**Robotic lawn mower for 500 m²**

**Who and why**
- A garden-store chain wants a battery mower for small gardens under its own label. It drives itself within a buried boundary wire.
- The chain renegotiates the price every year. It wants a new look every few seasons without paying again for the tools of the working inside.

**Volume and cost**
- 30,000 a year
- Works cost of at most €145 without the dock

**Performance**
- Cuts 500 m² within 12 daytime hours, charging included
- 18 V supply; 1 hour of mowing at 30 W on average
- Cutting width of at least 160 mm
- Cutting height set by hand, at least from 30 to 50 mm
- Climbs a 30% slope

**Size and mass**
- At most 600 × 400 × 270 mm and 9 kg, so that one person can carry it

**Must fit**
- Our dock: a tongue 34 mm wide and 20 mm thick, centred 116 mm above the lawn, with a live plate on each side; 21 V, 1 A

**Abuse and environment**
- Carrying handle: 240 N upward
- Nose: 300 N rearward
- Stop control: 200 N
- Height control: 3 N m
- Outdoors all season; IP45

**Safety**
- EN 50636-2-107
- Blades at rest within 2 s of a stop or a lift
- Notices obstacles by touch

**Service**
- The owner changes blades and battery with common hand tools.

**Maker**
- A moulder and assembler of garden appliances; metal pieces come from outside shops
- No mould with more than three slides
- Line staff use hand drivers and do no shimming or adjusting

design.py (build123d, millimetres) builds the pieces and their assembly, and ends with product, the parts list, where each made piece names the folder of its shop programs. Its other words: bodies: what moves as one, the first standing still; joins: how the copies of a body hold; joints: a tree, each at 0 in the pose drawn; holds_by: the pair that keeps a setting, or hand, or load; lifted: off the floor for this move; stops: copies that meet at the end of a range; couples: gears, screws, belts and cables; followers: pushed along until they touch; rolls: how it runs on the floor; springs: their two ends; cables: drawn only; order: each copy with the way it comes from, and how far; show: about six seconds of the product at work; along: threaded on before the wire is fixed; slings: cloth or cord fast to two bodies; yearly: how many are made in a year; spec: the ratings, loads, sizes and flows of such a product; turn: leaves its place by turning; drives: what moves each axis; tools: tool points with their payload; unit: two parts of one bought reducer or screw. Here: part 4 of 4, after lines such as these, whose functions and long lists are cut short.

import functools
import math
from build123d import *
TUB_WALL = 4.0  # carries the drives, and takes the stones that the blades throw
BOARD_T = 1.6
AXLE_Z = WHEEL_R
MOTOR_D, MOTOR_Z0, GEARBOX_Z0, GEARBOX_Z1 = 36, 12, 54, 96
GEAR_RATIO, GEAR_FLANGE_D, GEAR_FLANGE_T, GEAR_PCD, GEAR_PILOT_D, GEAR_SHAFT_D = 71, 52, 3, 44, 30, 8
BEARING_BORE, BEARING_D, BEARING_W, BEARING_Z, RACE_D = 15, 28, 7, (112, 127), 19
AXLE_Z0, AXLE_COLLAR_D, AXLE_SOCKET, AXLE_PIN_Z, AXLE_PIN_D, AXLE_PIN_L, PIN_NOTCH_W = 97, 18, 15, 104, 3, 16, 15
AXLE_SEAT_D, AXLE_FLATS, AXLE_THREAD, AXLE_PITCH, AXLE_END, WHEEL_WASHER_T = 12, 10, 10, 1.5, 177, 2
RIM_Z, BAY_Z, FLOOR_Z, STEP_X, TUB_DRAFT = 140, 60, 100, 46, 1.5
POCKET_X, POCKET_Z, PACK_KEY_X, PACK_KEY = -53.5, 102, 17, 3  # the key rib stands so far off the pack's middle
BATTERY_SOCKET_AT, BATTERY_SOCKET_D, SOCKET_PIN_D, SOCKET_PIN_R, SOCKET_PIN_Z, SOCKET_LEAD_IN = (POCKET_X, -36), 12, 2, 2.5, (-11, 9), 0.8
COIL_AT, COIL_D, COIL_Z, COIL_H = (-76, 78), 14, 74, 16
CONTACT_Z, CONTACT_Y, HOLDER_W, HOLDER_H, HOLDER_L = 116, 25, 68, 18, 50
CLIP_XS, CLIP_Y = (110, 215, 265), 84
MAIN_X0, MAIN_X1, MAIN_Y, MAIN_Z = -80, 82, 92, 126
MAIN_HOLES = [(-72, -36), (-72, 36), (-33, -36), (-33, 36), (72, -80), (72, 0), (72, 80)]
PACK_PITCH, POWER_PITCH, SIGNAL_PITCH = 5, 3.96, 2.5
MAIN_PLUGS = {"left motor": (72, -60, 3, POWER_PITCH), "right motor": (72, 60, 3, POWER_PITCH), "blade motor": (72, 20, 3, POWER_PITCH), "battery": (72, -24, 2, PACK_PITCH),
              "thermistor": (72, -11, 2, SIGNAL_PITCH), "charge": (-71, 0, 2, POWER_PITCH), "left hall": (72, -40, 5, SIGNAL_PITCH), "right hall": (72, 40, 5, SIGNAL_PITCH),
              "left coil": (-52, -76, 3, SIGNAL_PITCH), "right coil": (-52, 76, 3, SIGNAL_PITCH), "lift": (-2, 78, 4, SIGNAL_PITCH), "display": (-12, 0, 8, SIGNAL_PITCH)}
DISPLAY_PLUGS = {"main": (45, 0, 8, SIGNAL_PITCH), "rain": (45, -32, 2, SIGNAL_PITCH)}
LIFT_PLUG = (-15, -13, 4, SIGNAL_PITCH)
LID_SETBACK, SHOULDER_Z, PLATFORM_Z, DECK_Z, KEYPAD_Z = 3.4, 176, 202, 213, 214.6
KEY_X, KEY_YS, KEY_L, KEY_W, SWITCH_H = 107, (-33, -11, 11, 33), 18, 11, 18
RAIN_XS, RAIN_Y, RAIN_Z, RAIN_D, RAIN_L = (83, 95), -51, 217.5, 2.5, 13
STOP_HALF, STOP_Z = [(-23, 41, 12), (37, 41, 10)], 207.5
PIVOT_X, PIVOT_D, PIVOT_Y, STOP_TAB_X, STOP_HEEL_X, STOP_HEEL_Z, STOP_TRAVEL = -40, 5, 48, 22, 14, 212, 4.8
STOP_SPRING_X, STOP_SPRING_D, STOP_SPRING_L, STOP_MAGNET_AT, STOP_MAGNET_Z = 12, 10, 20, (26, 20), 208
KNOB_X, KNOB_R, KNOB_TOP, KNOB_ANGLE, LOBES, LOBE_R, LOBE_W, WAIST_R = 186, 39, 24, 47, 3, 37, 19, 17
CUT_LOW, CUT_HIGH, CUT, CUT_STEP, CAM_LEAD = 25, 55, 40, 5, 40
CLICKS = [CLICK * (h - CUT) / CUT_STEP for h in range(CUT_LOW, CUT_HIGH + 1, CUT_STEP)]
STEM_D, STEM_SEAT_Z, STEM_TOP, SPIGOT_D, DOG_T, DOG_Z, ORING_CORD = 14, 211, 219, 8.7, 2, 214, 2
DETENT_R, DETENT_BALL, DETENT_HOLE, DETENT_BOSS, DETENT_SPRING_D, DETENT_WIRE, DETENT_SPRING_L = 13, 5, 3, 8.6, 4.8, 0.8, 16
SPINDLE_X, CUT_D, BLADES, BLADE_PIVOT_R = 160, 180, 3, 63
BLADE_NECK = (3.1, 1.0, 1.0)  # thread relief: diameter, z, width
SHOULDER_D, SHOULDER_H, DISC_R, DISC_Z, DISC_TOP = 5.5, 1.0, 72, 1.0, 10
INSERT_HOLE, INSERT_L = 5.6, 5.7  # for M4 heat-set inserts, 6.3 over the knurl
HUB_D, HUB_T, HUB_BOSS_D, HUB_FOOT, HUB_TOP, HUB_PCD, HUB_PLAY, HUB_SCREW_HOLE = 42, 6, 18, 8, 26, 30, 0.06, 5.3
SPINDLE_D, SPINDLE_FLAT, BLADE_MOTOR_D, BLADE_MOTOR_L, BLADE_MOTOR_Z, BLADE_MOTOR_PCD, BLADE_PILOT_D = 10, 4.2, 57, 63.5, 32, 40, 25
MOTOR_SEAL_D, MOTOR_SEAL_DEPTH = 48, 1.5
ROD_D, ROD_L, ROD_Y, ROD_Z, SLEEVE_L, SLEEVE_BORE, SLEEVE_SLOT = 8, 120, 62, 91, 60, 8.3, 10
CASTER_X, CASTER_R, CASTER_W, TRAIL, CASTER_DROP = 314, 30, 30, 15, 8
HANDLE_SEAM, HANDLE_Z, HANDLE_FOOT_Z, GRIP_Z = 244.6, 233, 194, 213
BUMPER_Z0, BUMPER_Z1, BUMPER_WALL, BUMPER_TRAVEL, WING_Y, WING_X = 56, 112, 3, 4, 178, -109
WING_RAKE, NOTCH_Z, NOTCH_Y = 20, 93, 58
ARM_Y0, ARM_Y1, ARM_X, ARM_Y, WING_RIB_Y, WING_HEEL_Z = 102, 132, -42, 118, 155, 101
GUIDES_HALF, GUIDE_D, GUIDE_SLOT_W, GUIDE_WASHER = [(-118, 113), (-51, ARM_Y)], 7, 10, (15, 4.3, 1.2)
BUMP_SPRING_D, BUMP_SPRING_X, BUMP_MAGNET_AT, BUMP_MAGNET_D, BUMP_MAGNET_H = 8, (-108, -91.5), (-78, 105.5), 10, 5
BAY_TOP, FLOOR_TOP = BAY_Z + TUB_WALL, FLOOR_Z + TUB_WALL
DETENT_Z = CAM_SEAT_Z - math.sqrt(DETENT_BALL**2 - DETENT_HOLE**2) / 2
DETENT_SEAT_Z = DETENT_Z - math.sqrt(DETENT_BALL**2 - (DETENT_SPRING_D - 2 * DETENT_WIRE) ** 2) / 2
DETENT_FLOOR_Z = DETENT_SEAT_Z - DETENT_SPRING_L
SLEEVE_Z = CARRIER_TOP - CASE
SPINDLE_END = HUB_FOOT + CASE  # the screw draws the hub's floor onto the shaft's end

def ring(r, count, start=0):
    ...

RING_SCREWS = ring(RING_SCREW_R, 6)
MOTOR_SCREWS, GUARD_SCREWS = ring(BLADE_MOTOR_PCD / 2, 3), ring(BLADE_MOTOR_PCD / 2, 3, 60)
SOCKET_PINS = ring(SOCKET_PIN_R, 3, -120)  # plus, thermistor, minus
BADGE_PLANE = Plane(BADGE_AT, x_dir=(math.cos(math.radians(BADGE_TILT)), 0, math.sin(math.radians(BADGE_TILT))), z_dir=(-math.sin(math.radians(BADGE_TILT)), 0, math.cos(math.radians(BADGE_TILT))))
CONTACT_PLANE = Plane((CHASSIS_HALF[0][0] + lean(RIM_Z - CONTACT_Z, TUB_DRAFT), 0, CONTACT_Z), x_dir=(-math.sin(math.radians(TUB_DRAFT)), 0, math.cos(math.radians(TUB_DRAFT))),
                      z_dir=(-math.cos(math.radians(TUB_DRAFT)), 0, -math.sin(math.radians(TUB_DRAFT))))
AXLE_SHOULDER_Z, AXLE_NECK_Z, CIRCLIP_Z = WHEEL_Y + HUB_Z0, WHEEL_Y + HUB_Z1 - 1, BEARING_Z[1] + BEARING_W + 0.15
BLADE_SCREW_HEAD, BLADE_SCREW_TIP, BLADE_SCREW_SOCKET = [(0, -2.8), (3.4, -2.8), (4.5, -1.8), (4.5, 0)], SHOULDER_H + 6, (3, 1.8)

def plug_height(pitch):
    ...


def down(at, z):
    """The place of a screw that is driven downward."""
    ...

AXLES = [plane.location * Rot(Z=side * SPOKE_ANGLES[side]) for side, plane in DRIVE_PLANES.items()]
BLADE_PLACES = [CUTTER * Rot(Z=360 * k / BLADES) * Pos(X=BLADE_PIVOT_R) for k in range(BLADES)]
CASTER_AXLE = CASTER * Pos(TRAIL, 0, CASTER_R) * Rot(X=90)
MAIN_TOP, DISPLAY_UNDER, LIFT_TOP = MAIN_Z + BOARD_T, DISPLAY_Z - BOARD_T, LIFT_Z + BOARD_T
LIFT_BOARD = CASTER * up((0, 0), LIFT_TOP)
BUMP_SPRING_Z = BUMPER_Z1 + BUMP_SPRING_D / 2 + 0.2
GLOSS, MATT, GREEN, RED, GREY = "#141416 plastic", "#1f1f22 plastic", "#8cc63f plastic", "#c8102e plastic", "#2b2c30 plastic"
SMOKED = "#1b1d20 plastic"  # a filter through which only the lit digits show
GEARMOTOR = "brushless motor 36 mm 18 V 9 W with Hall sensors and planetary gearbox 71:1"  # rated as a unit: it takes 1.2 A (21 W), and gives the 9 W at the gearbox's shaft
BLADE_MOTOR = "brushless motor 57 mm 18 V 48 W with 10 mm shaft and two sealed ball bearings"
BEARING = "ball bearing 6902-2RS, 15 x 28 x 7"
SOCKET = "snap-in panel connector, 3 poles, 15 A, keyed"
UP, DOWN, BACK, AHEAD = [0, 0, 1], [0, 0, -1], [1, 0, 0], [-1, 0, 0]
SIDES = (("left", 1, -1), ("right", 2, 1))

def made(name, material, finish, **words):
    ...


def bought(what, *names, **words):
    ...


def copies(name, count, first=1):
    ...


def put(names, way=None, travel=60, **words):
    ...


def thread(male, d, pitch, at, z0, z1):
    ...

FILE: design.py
def drive_steps(name, n, side):
    """A wheel drive is built on the bench, and goes into the tub from outside. Each bearing is pushed by the ring that is being fitted, and the gearmotor comes last."""
    out, back, pin = [0, side, 0], [0, -side, 0], list(AXLES[n - 1].x_axis.direction)
    rings = [[f"Bearing {ring} ring-{2 * n - 1 + k}" for ring in ("outer", "inner")] for k in range(2)]
    return [
        {"group": f"{name} spindle", "steps": [put(f"Axle-{n}"), put(rings[0], out, 70)]},
        {"group": f"{name} drive", "steps": [
            put(f"Axle housing-{n}"), put(f"@{name} spindle", back, 90), put(rings[1], out, 55), put(f"Circlip-{n}", out, 50), put(f"Lip seal-{n}", out, 50),
            put([f"{part}-{n}" for part in ("Gearbox case", "Gearbox carrier", "Wheel motor stator", "Wheel motor rotor")], back, 30),
            put(f"Axle pin-{n}", pin, 45), put(copies("Gearbox screw", 4, 4 * n - 3), back, 20), put(f"Drive gasket-{n}", back, 110)]},
        put(f"@{name} drive", out, 110), put(copies("Drive screw", 4, 4 * n - 3), out, 40)]


def wheel_steps(name, n, side):
    out = [0, side, 0]
    return [
        {"group": f"{name} tread", "steps": [
            put(f"Wheel hub-{n}"), put(f"Wheel-{n}", out, 30), put(f"Tyre-{n}", in_place="poured"),  # each is injected round the piece before
            put(f"Wheel face-{n}", out, 40), put(copies("Face screw", 3, 3 * n - 2), [0, -side, 0], 20)]},
        put(f"@{name} tread", out, 50), put(f"Wheel washer-{n}", out, 30), put(f"Wheel nut-{n}", out, 30), put(f"Hub cap-{n}", out, 20)]


def mouth(name):
    """Where a cable enters a plug of the main board."""
    x, y, _, pitch = MAIN_PLUGS[name]
    return [x, y, MAIN_TOP + plug_height(pitch)]


def cable(d, colour, *points):
    return {"d": d, "finish": f"{colour} rubber", "through": [list(p) if isinstance(p[0], str) else ["frame", *p] for p in points]}


def rear_loop(name, aside=0.0, reach=13):
    """Round the main board's rear edge and down into a plug."""
    x, y, z = Vector(mouth(name)) + (0, aside, 0)
    return [([x + 2 * reach, y, MAIN_Z + 4], UP), ([x + 2 * reach, y, z], UP), ([x + reach, y, z + reach], AHEAD), ([x, y, z], DOWN)]


def harness():
    r, clip_z, lift = MOTOR_D / 2, FLOOR_TOP + 7, list((LIFT_BOARD * down(LIFT_PLUG, BOARD_T + plug_height(SIGNAL_PITCH))).position)
    under_display = DISPLAY_UNDER - plug_height(SIGNAL_PITCH)
    cables = []
    leads = ((2.6, "red", "battery", -PACK_PITCH / 2, -1), (1.2, "white", "thermistor", -SIGNAL_PITCH / 2, 1), (2.6, "black", "battery", PACK_PITCH / 2, 0))
    for (x, y), (d, colour, name, pole, lane) in zip(SOCKET_PINS, leads):
        x, y = BATTERY_SOCKET_AT[0] + x, BATTERY_SOCKET_AT[1] + y
        cables.append(cable(d, colour, ([x, y, POCKET_Z + SOCKET_PIN_Z[1]], UP), ([x + 5, y + 8, 120], [0.6, 1, 0]), ([-22, lane * 3, 119], BACK), ([20, lane * 3, 119], BACK),
                            ([83, MAIN_PLUGS[name][1] + pole, 115], BACK), *rear_loop(name, pole)))
    for name, _, side in SIDES:
        x, y, z = mouth(f"{name} coil")
        charge, lug = mouth("charge"), (CONTACT_PLANE.location * Pos(10, side * CONTACT_Y, -TUB_WALL - 1.5)).position
        cables += [
            cable(4, "black", ([r, side * (MOTOR_Z0 + 14), AXLE_Z], BACK), ([52, side * 44, 113], [1, side * 0.7, 0.2]), ([83, side * 60, 115], BACK), *rear_loop(f"{name} motor")),
            cable(3, "grey", ([r - 1, side * (MOTOR_Z0 + 5), AXLE_Z], BACK), ([52, side * 29, 112], [1, side * 0.5, 0.2]), ([83, side * 40, 114], BACK), *rear_loop(f"{name} hall")),
            cable(3.2, "grey", ([COIL_AT[0] - 5, side * COIL_AT[1], COIL_Z + COIL_H], UP), ([-85, side * 70, 120], UP), ([-85, side * 70, z], UP), ([-68, side * 72, z + 16], BACK), ([x, y, z], DOWN)),
            cable(1.8, "red" if side > 0 else "black", (list(lug), UP), ([-86, side * 17, charge[2] - 2], [0.4, -side * 0.6, 1]), ([-78, side * 6, charge[2] + 7.5], [1, -side, 0]),
                  ([charge[0], side * 2, charge[2]], DOWN))]
    x, y, z = mouth("lift")
    cables += [
        cable(4.5, "black", ("carrier", [SPINDLE_X - BLADE_MOTOR_D / 2, 0, CUT + BLADE_MOTOR_Z + BLADE_MOTOR_L - 5], AHEAD), ([111, 6, 152], [-0.1, 0, 1]), ([91, 13, 173], [-1, 0.35, 0]), (mouth("blade motor"), DOWN)),
        cable(3.6, "white", ([x, y, z], UP), ([x + 14, y + 2, z + 12], BACK), ([72, CLIP_Y - 2, 142], [1, 0, -0.4]), ([CLIP_XS[0], CLIP_Y, clip_z + 2], [1, 0, -0.3]), *(([cx, CLIP_Y, clip_z], BACK) for cx in CLIP_XS[1:]),
              ([290, 45, 120], [0.2, -1, 0.2]), (lift, UP)),
        # The display's lead is long enough for the top to stand beside the tub
        cable(4, "white", (mouth("display"), UP), ([-30, -35, 160], [-1, -0.5, 0]), ([-64, -5, 163], [0, 1, 0]), ([-35, 55, 164], BACK), ([25, 62, 164], BACK), ([50, 32, 166], [0, -1, 0.1]),
              ([*DISPLAY_PLUGS["main"][:2], under_display], UP))]
    x, y = DISPLAY_PLUGS["rain"][:2]
    return cables + [cable(1.2, "blue", ([pin, RAIN_Y, RAIN_Z - RAIN_L], DOWN), ([pin - 4, RAIN_Y, 188], [-0.5, 0, -1]), ([60, -42, 175], [-1, 0.5, 0]), ([x, y + way * 1.25, under_display], UP)) for pin, way in zip(RAIN_XS, (1, -1))]


WHEEL_PARTS = (("Wheel", 1), ("Wheel hub", 1), ("Tyre", 1), ("Wheel face", 1), ("Face screw", 3), ("Wheel washer", 1), ("Wheel nut", 1), ("Hub cap", 1), ("Axle", 1), ("Axle pin", 1), ("Gearbox carrier", 1), ("Bearing inner ring", 2), ("Circlip", 1))
MAIN_PLUG_COPIES = ["Battery plug-1", "Thermistor plug-1", *copies("Power plug", 3), "Charge plug-1", *copies("Hall plug", 2), *copies("Sensor plug", 2), "Lift plug-1", "Display plug-1"]
DISPLAY_PARTS = ["LED display-1", *copies("Key switch", 4)]
FORWARD = list(CONTACT_PLANE.z_dir)

product = {
    "name": "Robotic lawn mower, 500 m2",
    "yearly": 30000,
    "pieces": {
        **made("Tub", "PP-GF30", MATT), **made("Lid", "ASA", GLOSS), **made("Lid seal", "silicone", "grey rubber"),
        **made("Hood", "ASA", GLOSS), **made("Badge", "PC", GREY), **made("Left shell", "ASA", GREEN), **made("Right shell", "ASA", GREEN),
        **made("Left pod insert", "ASA", GLOSS), **made("Right pod insert", "ASA", GLOSS), **made("Skirt", "PP-GF30", MATT), **made("Handle", "PP-GF30", GLOSS), **made("Bumper", "PP", MATT),
        **made("Buffer", "rubber EPDM", "black rubber"),
        **made("Stop button", "ASA", RED), **made("Overlay", "PC", "#2b2c30 clear"), **made("Window", "PC", SMOKED), **made("Rain pin", "stainless steel 304", "stainless steel"),
        **made("Axle", "stainless steel 303", "stainless steel", threads=[thread(True, AXLE_THREAD, AXLE_PITCH, (0, 0), AXLE_NECK_Z + 1.5 * AXLE_PITCH, AXLE_END)]),
        **made("Axle housing", "PA6-GF30", MATT), **made("Drive gasket", "rubber EPDM", "black rubber"),
        **made("Wheel hub", "sintered stainless steel", "stainless steel"), **made("Wheel", "PP-GF30", GREY), **made("Tyre", "TPE", "#202022 rubber"), **made("Wheel face", "PP", GREY), **made("Hub cap", "PP", GREY),
        **made("Knob", "ASA", GREEN), **made("Knob shaft", "acetal (POM)", "white plastic"), **made("Height cam", "acetal (POM)", "white plastic"),
        **made("Cam stand", "PA6-GF30", MATT), **made("Carrier", "PA6-GF30", MATT), **made("Bridge", "PA6-GF30", MATT),
        **made("Bellows", "rubber EPDM", "black rubber"), **made("Bellows ring", "PP-GF30", MATT), **made("Guard", "PP-GF30", MATT), **made("Blade disc", "PA6-GF30", "grey plastic"),
        **made("Blade hub", "sintered stainless steel", "stainless steel", threads=[thread(False, 4, 0.7, at, DISC_TOP, DISC_TOP + HUB_T) for at in ring(HUB_PCD / 2, BLADES, 60)]),
        **made("Blade", "stainless steel 420", "stainless steel"),
        **made("Blade screw", "stainless steel 304", "stainless steel", threads=[thread(True, 4, 0.7, (0, 0), sum(BLADE_NECK[1:]), BLADE_SCREW_TIP)]),
        **made("Caster fork", "PA6-GF30", MATT), **made("Caster wheel", "PP", GREY), **made("Caster pin", "stainless steel 304", "stainless steel"), **made("Caster stem", "stainless steel 304", "stainless steel"),
        **made("Stem cap", "rubber EPDM", "black rubber"),
        **made("Hatch", "PA6-GF30", MATT), **made("Hatch gasket", "foam", "black foam"), **made("Battery pad", "foam", "grey foam"),
        **made("Contact holder", "PA6-GF30", MATT), **made("Contact gasket", "foam", "black foam"), **made("Charging contact", "phosphor bronze", "nickel", flexible=True),
        **made("Stop spring", "stainless steel 304", "stainless steel"), **made("Bumper spring", "stainless steel 304", "stainless steel"), **made("Detent spring", "stainless steel 304", "stainless steel"),
        **made("Main board", "FR4", "green"), **made("Display board", "FR4", "green"), **made("Lift board", "FR4", "green"),
        **bought("TAPPING 3.9x16", "Lid screw", "Shell screw", "Handle screw", "Knob screw"),
        **bought("TAPPING 3.9x13", "Hood screw", "Guide screw", "Drive screw", "Hatch screw", "Stand screw", "Cam screw"), **bought("TAPPING 3.9x19", "Skirt screw"),
        **bought("TAPPING 2.9x13", "Gearbox screw", "Face screw", "Bridge screw", "Ring screw", "Magnet screw"),
        **bought("TAPPING 2.9x9.5", "Display screw", "Lift screw", "Board screw"), **bought("TAPPING 2.9x25", "Coil screw"),
        # Motor, guard, disc, hub and blade screws carry a locking patch on their threads
        **bought("ISO7045 M4x10", "Motor screw"), **bought("ISO7045 M4x14", "Guard screw"), **bought("ISO7045 M4x8", "Disc screw"), **bought("ISO7045 M5x12", "Hub screw"), **bought("ISO7045 M3x16", "Terminal screw"),
        **bought("ISO10511 M3", "Terminal nut"), **bought("DIN137 M3", "Wave washer"), **bought("ISO7040 M10", "Wheel nut"), **bought("ISO7089 M10", "Wheel washer"),
        **bought("heat-set insert M4 x 5.7, 6.3 over the knurl, for a 5.6 hole", "Threaded insert", material="brass C360", finish="brass", threads=[thread(False, 4, 0.7, (0, 0), 0, INSERT_L)]),
        **bought("mudguard washer 4.3 x 15 x 1.2", "Guide washer", material="stainless steel 304", finish="stainless steel"),
        **bought("large washer ISO 7093 M4", "Cam washer", material="stainless steel 304", finish="stainless steel"),
        **bought(f"ISO2338 {AXLE_PIN_D}x{AXLE_PIN_L}", "Axle pin"), **bought(f"ISO2338 {ROD_D}x{ROD_L}", "Guide rod"),
        **bought(BEARING, "Bearing outer ring", material="bearing steel 100Cr6", finish="steel", grams=11), **bought(BEARING, "Bearing inner ring", material="bearing steel 100Cr6", finish="steel", grams=5),
        **bought("circlip DIN 471 15 x 1", "Circlip", material="spring steel", finish="blackened steel", flexible=True), **bought("DIN6799 8", "Stem clip"), **bought("DIN6799 5", "Pin clip"),
        **bought("radial shaft seal 15 x 30 x 7", "Lip seal", material="rubber NBR", finish="black rubber"), **bought("BALL 5", "Detent ball"),
        **bought(f"ORING {STEM_D}x{ORING_CORD}", "O-ring"), **bought(f"ORING {MOTOR_SEAL_D}x{ORING_CORD}", "Motor seal"),
        **bought("bonded seal M4, 4.1 x 7.2 x 1", "Sealing washer", material="stainless steel 304", finish="stainless steel"),  # a steel ring with a rubber lip, drawn as one
        **bought("flanged plain bush 10 x 12 x 10", "Bush", material="acetal (POM)", finish="white plastic"), **bought("MAGNET 8x3", "Stop magnet", "Lift magnet"),  # south pole toward the Hall switch's marked face
        **bought("neodymium ring magnet 10 x 3.2 x 5", "Bumper magnet", material="steel", finish="nickel", grams=2.6),
        **bought("snap-in vent plug 6 mm with PTFE membrane and sealing ring", "Breather", material="PA6", finish="black plastic"),
        **bought(GEARMOTOR, "Wheel motor stator", material="steel", finish="blackened steel", grams=190), **bought(GEARMOTOR, "Wheel motor rotor", material="steel", finish="steel", grams=60),
        **bought(GEARMOTOR, "Gearbox case", material="steel", finish="zinc steel", grams=140), **bought(GEARMOTOR, "Gearbox carrier", material="steel", finish="steel", grams=130),
        **bought(BLADE_MOTOR, "Blade motor stator", material="aluminium", finish="aluminium", grams=420,
                 threads=[thread(False, 4, 0.7, at, BLADE_MOTOR_Z, BLADE_MOTOR_Z + 9) for at in MOTOR_SCREWS + GUARD_SCREWS]),
        **bought(BLADE_MOTOR, "Blade motor rotor", material="steel", finish="steel", grams=160, threads=[thread(False, 5, 0.8, (0, 0), SPINDLE_END, SPINDLE_END + 13)]),
        **bought("lithium-ion battery pack 18 V 2 Ah, five 18650 cells with protection board, thermistor and pull ribbon", "Battery", material="ABS", finish="blue plastic", grams=400),
        **bought(SOCKET, "Battery socket", material="PA6", finish="black plastic", grams=2), **bought(SOCKET, "Socket pin", material="brass C360", finish="brass"),
        **bought("boundary sensing coil 100 mH on a ferrite drum", "Boundary coil", material="ferrite", finish="copper", grams=9),
        **bought("crimp ring lug M3", "Ring lug", material="copper", finish="tin"),
        **bought("XT30 connector, 2 poles, 15 A, header and plug", "Battery plug", material="PA6", finish="yellow plastic", grams=2),
        **bought("JST VH connector, 3 poles, 10 A, header and plug", "Power plug", material="PA6", finish="white plastic", grams=2),
        **bought("JST VH connector, 2 poles, 10 A, header and plug", "Charge plug", material="PA6", finish="white plastic", grams=1.5),
        **{name: {"bought": f"JST XH connector, {poles} poles, header and plug", "material": "PA6", "finish": "white plastic", "grams": 1}
           for name, poles in (("Rain plug", 2), ("Thermistor plug", 2), ("Sensor plug", 3), ("Lift plug", 4), ("Hall plug", 5), ("Display plug", 8))},
        **bought("four-digit LED display 0.56 inch", "LED display", material="ABS", finish="#1a1a1a plastic", grams=8),
        **bought(f"tactile key switch 6 x 6 x {SWITCH_H}", "Key switch", material="PA6", finish="black plastic", grams=0.3),
    },
    "bodies": {
        "frame": ["Tub-1"],
        **{f"{name} wheel": [copy for part, count in WHEEL_PARTS for copy in copies(part, count, count * (n - 1) + 1)] for name, n, _ in SIDES},
        **{f"{name} rotor": [f"Wheel motor rotor-{n}"] for name, n, _ in SIDES},
        "knob": ["Knob-1", "Knob shaft-1", "Height cam-1", "Knob screw-1", "Sealing washer-5"],
        "detent": ["Detent ball-1"],
        "carrier": ["Carrier-1", "Motor seal-1", "Blade motor stator-1", *copies("Motor screw", 3), "Bridge-1", *copies("Bridge screw", 2), "Guard-1", *copies("Guard screw", 3)],
        "disc": ["Blade motor rotor-1", "Blade hub-1", "Hub screw-1", "Blade disc-1", *copies("Disc screw", 3), *copies("Threaded insert", 3), *copies("Blade screw", 3)],
        **{f"blade {n}": [f"Blade-{n}"] for n in range(1, BLADES + 1)},
        "caster": ["Caster fork-1", "Caster stem-1", "Stem clip-1", "Lift magnet-1", "Caster pin-1", "Pin clip-1"],
        "caster wheel": ["Caster wheel-1"],
        "bumper": ["Bumper-1", *copies("Buffer", 2), *copies("Bumper magnet", 2), *copies("Magnet screw", 2)],
        "stop button": ["Stop button-1", *copies("Stop magnet", 2)],
    },
    "joins": [
        *([a, b, "glue"] for a, b in (("Badge-1", "Hood-1"), ("Overlay-1", "Lid-1"), ("Window-1", "Lid-1"), ("Lift magnet-1", "Caster stem-1"))),
        *([a, b, "glue"] for name, b in (("Stop magnet", "Stop button-1"), ("Rain pin", "Lid-1"), ("Battery pad", "Hatch-1")) for a in copies(name, 2)),
        *([a, "Bumper-1", "press"] for a in copies("Buffer", 2)),  # the tub's rib above shuts them in
        *([a, "Tub-1", "snap"] for a in ("Battery socket-1", "Breather-1")),
        *([a, "Tub-1", "press"] for a in (*copies("Guide rod", 2), *copies("Bush", 2), "Stem cap-1")),  # each is also trapped: by the lid, by fork and clip, by the lift board
        *([a, "Blade disc-1", "press"] for a in copies("Threaded insert", 3)),  # melted in, and drawn without the knurl
        ["Caster stem-1", "Caster fork-1", "press"],
        *(join for n in (1, 2) for join in (
            [f"Wheel-{n}", f"Wheel hub-{n}", "overmould"], [f"Tyre-{n}", f"Wheel-{n}", "overmould"], [f"Hub cap-{n}", f"Wheel face-{n}", "snap"],
            [f"Axle pin-{n}", f"Axle-{n}", "press"], [f"Lip seal-{n}", f"Axle housing-{n}", "press"],
            *([a, f"Axle housing-{n}", "press"] for a in copies("Bearing outer ring", 2, 2 * n - 1)), *([a, f"Axle-{n}", "press"] for a in copies("Bearing inner ring", 2, 2 * n - 1)))),
        *([a, "Main board-1", "solder"] for a in MAIN_PLUG_COPIES),
        *([a, "Display board-1", "solder"] for a in (*DISPLAY_PARTS, "Display plug-2", "Rain plug-1")),
        ["Lift plug-2", "Lift board-1", "solder"],
    ],
    "joints": [
        *({"name": f"{name} {part}", "type": "hinge", "on": "frame", "moves": f"{name} {part}", "at": [0, side * y, AXLE_Z], "axis": [0, -1, 0]}
          for name, _, side in SIDES for part, y in (("wheel", BEARING_Z[1]), ("rotor", GEARBOX_Z0))),
        {"name": "knob", "type": "hinge", "on": "frame", "moves": "knob", "at": [KNOB_X, 0, DECK_Z], "axis": UP, "range": [CLICKS[0], CLICKS[-1]], "holds_by": ["Detent ball-1", "Height cam-1"]},
        {"name": "detent", "type": "slide", "on": "frame", "moves": "detent", "at": [KNOB_X + DETENT_R, 0, DETENT_Z], "axis": DOWN, "range": [0, 1]},
        {"name": "height", "type": "slide", "on": "frame", "moves": "carrier", "at": [SPINDLE_X, 0, CUT + SLEEVE_Z], "axis": UP, "range": [CUT_LOW - CUT, CUT_HIGH - CUT]},
        {"name": "spindle", "type": "hinge", "on": "carrier", "moves": "disc", "at": [SPINDLE_X, 0, CUT + BLADE_MOTOR_Z], "axis": UP},
        *({"name": f"blade {n}", "type": "hinge", "on": "disc", "moves": f"blade {n}", "at": list(place.position), "axis": UP} for n, place in enumerate(BLADE_PLACES, 1)),
        # The caster swivels without end
        {"name": "caster", "type": "turn-slide", "on": "frame", "moves": "caster", "at": [CASTER_X, 0, FLOOR_Z], "axis": UP, "range": {"slide": [-CASTER_DROP, 0], "turn": [-180, 180]}, "holds_by": "load", "lifted": True},
        {"name": "caster wheel", "type": "hinge", "on": "caster", "moves": "caster wheel", "at": list(CASTER_AXLE.position), "axis": [0, -1, 0]},
        {"name": "bumper", "type": "slide", "on": "frame", "moves": "bumper", "at": [sum(x for x, _ in GUIDES_HALF) / 2, 0, BUMPER_Z1], "axis": BACK, "range": [0, BUMPER_TRAVEL]},
        {"name": "stop", "type": "hinge", "on": "frame", "moves": "stop button", "at": [PIVOT_X, 0, STOP_Z], "axis": [0, 1, 0], "range": [0, STOP_TRAVEL]},
    ],
    "stops": [
        *({"joint": "knob", "at": at, "between": ["Height cam-1", "Cam stand-1"]} for at in (CLICKS[0], CLICKS[-1])),
        {"joint": "height", "at": CUT_LOW - CUT, "between": ["Carrier-1", "Tub-1"]}, {"joint": "height", "at": CUT_HIGH - CUT, "between": ["Carrier-1", "Lid-1"]},
        {"joint": "caster.slide", "at": 0, "between": ["Caster fork-1", "Bush-1"]}, {"joint": "caster.slide", "at": -CASTER_DROP, "between": ["Stem clip-1", "Bush-2"]},
        *({"joint": "bumper", "at": at, "between": ["Bumper-1", "Tub-1"]} for at in (0, BUMPER_TRAVEL)),
        {"joint": "stop", "at": 0, "between": ["Stop button-1", "Hood-1"]}, {"joint": "stop", "at": STOP_TRAVEL, "between": ["Stop button-1", "Lid-1"]},
    ],
    "couples": [{"follows": f"{name} rotor", "drive": f"{name} wheel", "ratio": GEAR_RATIO, "between": [f"Wheel motor rotor-{n}", f"Gearbox carrier-{n}"], "unit": True} for name, n, _ in SIDES],
    "followers": [{"joint": "height", "between": ["Bridge-1", "Height cam-1"], "toward": -1}, {"joint": "detent", "between": ["Detent ball-1", "Height cam-1"], "toward": -1}],
    "drives": [
        *({"joint": f"{name} wheel", "by": [f"Wheel motor stator-{n}", f"Wheel motor rotor-{n}"], "rated": 2.53, "peak": 5.3, "speed": 206} for name, n, _ in SIDES),
        {"joint": "spindle", "by": ["Blade motor stator-1", "Blade motor rotor-1"], "rated": 0.14, "peak": 0.28, "speed": 17400},
    ],
    "tools": [{"on": "Blade disc-1", "at": [SPINDLE_X, 0, CUT], "payload_kg": 0}],
    "rolls": {"along": AHEAD, "wheels": [["left wheel", "Tyre-1"], ["right wheel", "Tyre-2"], ["caster wheel", "Caster wheel-1"]]},
    "slings": [["Bellows-1", "frame", "carrier"]],  # a rubber bellows, clamped to both, that folds and never comes taut
    "springs": [
        {"copy": "Stop spring-1", "from": ["frame", [STOP_SPRING_X, 0, PLATFORM_Z]], "to": ["stop button", [STOP_SPRING_X, 0, PLATFORM_Z + STOP_SPRING_L]]},
        {"copy": "Detent spring-1", "from": ["detent", [KNOB_X + DETENT_R, 0, DETENT_SEAT_Z]], "to": ["frame", [KNOB_X + DETENT_R, 0, DETENT_FLOOR_Z]]},
        *({"copy": f"Bumper spring-{n}", "from": ["bumper", [BUMP_SPRING_X[0], side * ARM_Y, BUMP_SPRING_Z]], "to": ["frame", [BUMP_SPRING_X[1], side * ARM_Y, BUMP_SPRING_Z]]} for _, n, side in SIDES),
    ],
    # Rails: VBAT, 18 V (15 to 21) from the pack through the red and black leads (white: its thermistor) and a 15 A fuse; VMOT, the same behind the stop relay and a soft-start switch,
    #   7 A at rated load and 13 A at the most; 5 V 1 A from the step-down converter, which the power key or the dock starts and the controller keeps on; 3.3 V 0.2 A from its regulator.
    # Charge: 21 V 1 A from the dock through the two charging leads, a switch and a shunt; the controller charges between 0 and 45 deg C only, and ends at 0.1 A.
    # Wheel motors, 1.2 A (limited to 2.5): one bridge chip each on VMOT, by the black three-core lead; their Hall sensors on 5 V, by the grey five-core lead.
    #   Except at a bump or a stop, the controller brakes and reverses them at 1.5 m/s2 at the most, so that the tail stays down on a slope.
    # Blade motor, 4 A (8 peak), sensorless: its bridge chip on VMOT, by the black lead with the slack loop.
    # Stop button: two Hall switches on the display board, by the white eight-core lead. Lift: two Hall switches on the lift board, by the white four-core lead. An open lead reads as stop or lifted.
    #   One switch of each pair goes to the controller. The other clears a latch, which only a new start sets again: one relay cuts VMOT, and a second lays the blade motor's phases
    #   on two resistors of 0.22 ohm, which stop the disc within 2 s without the controller. Before each start the controller checks that VMOT is off.
    # Keys, display and rain pins (blue leads, crimped on): display board.
    # Bumper: two linear Hall sensors on the main board, as is the tilt sensor. Boundary coils: two amplifiers, by the grey shielded leads.
    "cables": harness(),
    "order": [
        put("Tub-1"),
        put([*copies("Guide rod", 2), "Bush-2", *copies("Boundary coil", 2), "Breather-1"], UP, 100), put(copies("Coil screw", 2), UP, 80), put("Bush-1", DOWN, 30),
        put(["Battery socket-1", *copies("Socket pin", 3)], UP, 60), put("Contact gasket-1", FORWARD, 30), put("Contact holder-1", FORWARD, 30), put(copies("Charging contact", 2), FORWARD, 50), put(copies("Terminal screw", 2), FORWARD, 60),
        *(put(copies(name, 2), [-v for v in FORWARD], 15) for name in ("Ring lug", "Wave washer", "Terminal nut")),
        *(step for side in SIDES for step in drive_steps(*side)),
        {"group": "motor cup", "steps": [put("Carrier-1"), put("Motor seal-1", UP, 120), put(["Blade motor stator-1", "Blade motor rotor-1"], UP, 140), put(copies("Motor screw", 3), DOWN, 20)]},
        put("@motor cup", UP, 180), put("Cam stand-1", UP, 110), put(copies("Stand screw", 3), UP, 60),
        put("Detent spring-1", UP, 30), put("Detent ball-1", UP, 20), put("Height cam-1", UP, 60), put("Cam washer-1", UP, 20), put("Cam screw-1", UP, 30), put("Bridge-1", UP, 80), put(copies("Bridge screw", 2), UP, 20),
        {"group": "fork", "steps": [put("Caster fork-1"), put("Caster stem-1", UP, 25), put("Lift magnet-1", UP, 10)]},
        put("@fork", DOWN, 80), put("Stem clip-1", AHEAD, 15), put("Stem cap-1", UP, 35),
        {"group": "lift sensor", "steps": [put("Lift board-1"), put("Lift plug-2", DOWN, 10)]}, put("@lift sensor", UP, 20), put(copies("Lift screw", 2), UP, 20),
        {"group": "controller", "steps": [put("Main board-1"), put(MAIN_PLUG_COPIES, UP, 10)]}, put("@controller", UP, 40), put(copies("Board screw", len(MAIN_HOLES)), UP, 20),
        put("Lid seal-1", UP, 20),
        {"group": "panel", "steps": [put("Display board-1"), put(DISPLAY_PARTS, UP, 10), put(["Display plug-2", "Rain plug-1"], DOWN, 10)]},
        {"group": "button", "steps": [put("Stop button-1"), put(copies("Stop magnet", 2), DOWN, 10)]},
        {"group": "top", "steps": [
            put("Lid-1"), put(["Window-1", *copies("Rain pin", 2)], UP, 25), put("Overlay-1", UP, 25), put("@panel", DOWN, 80), put(copies("Display screw", 4), DOWN, 20),
            put("Knob shaft-1", DOWN, 90), put("O-ring-1", UP, 20), put("Knob-1", UP, 30), put("Handle-1", UP, 50),
            put(copies("Sealing washer", 5), DOWN, 60), put("Knob screw-1", DOWN, 60), put(copies("Handle screw", 4), DOWN, 40),
            put("Stop spring-1", UP, 20), put("@button", UP, 40), put("Hood-1", UP, 150), put(copies("Hood screw", 4), UP, 20), put("Badge-1", BADGE_PLANE.z_dir, 10),
            put(["Left pod insert-1", "Right pod insert-1"], UP, 30), *(put(f"{name.title()} shell-1", path=[[0, 0, 30], [0, side * 120, 40]]) for name, _, side in SIDES),
            put(copies("Shell screw", 10), DOWN, 50)]},
        put("@top", UP, 110),  # the knob is turned until its shaft drops into the cam
        put(copies("Lid screw", 6), DOWN, 80), put(copies("Lid screw", 2, 7), UP, 110),
        put("Bellows-1", DOWN, 70), put("Bellows ring-1", DOWN, 70), put(copies("Ring screw", len(RING_SCREWS)), DOWN, 20), put("Guard-1", DOWN, 50), put(copies("Guard screw", 3), DOWN, 30),
        put("Blade hub-1", DOWN, 30), put("Hub screw-1", DOWN, 20),
        {"group": "cutter", "steps": [put("Blade disc-1"), put(copies("Threaded insert", 3), DOWN, 10), put(copies("Blade", 3), DOWN, 10), put(copies("Blade screw", 3), DOWN, 15)]},
        put("@cutter", DOWN, 30), put(copies("Disc screw", 3), DOWN, 20),
        put("Skirt-1", path=[[0, 0, -10], [8, 0, -10], [8, 0, -130]]), put(copies("Skirt screw", 6), DOWN, 90),
        put("Caster wheel-1", DOWN, 50), put("Caster pin-1", [0, 1, 0], 55), put("Pin clip-1", AHEAD, 15),
        {"group": "nose", "steps": [put("Bumper-1"), put([*copies("Bumper magnet", 2), *copies("Bumper spring", 2), *copies("Buffer", 2)], UP, 15), put(copies("Magnet screw", 2), UP, 15)]},
        put("@nose", DOWN, 80), put(copies("Guide washer", 4), DOWN, 20), put(copies("Guide screw", 4), DOWN, 20),
        *(step for side in SIDES for step in wheel_steps(*side)),
        put("Battery-1", DOWN, 60), {"group": "door", "steps": [put("Hatch-1"), put(["Hatch gasket-1", *copies("Battery pad", 2)], UP, 15)]}, put("@door", DOWN, 20), put(copies("Hatch screw", 4), DOWN, 20),
    ],
    "show": [
        {"move": {"knob": CLICKS[0]}, "seconds": 1},
        {"move": {"roll": 500, "spindle": -2160}, "seconds": 2.2, "steady": True},
        {"move": {"bumper": BUMPER_TRAVEL}, "seconds": 0.2},
        {"move": {"roll": 200, "bumper": 0, "spindle": -3600, "caster.turn": 180}, "seconds": 1.4},
        {"move": {"stop": STOP_TRAVEL}, "seconds": 0.3},
        {"move": {"stop": 0, "knob": CLICKS[-1]}, "seconds": 1.2},
    ],
    "spec": {"grams": 8000, "size": [535, 360, 239], "volts": 18, "watts": 30, "run_hours": 1, "ip": 45, "loads": [
        {"on": "Handle-1", "newtons": 240, "way": UP, "at": [319, 0, GRIP_Z]}, {"on": "Bumper-1", "newtons": 300, "way": BACK, "at": [-174, 0, NOTCH_Z - 8]},
        {"joint": "knob", "newton_metres": 3}, {"joint": "stop", "newtons": 200}]},
}
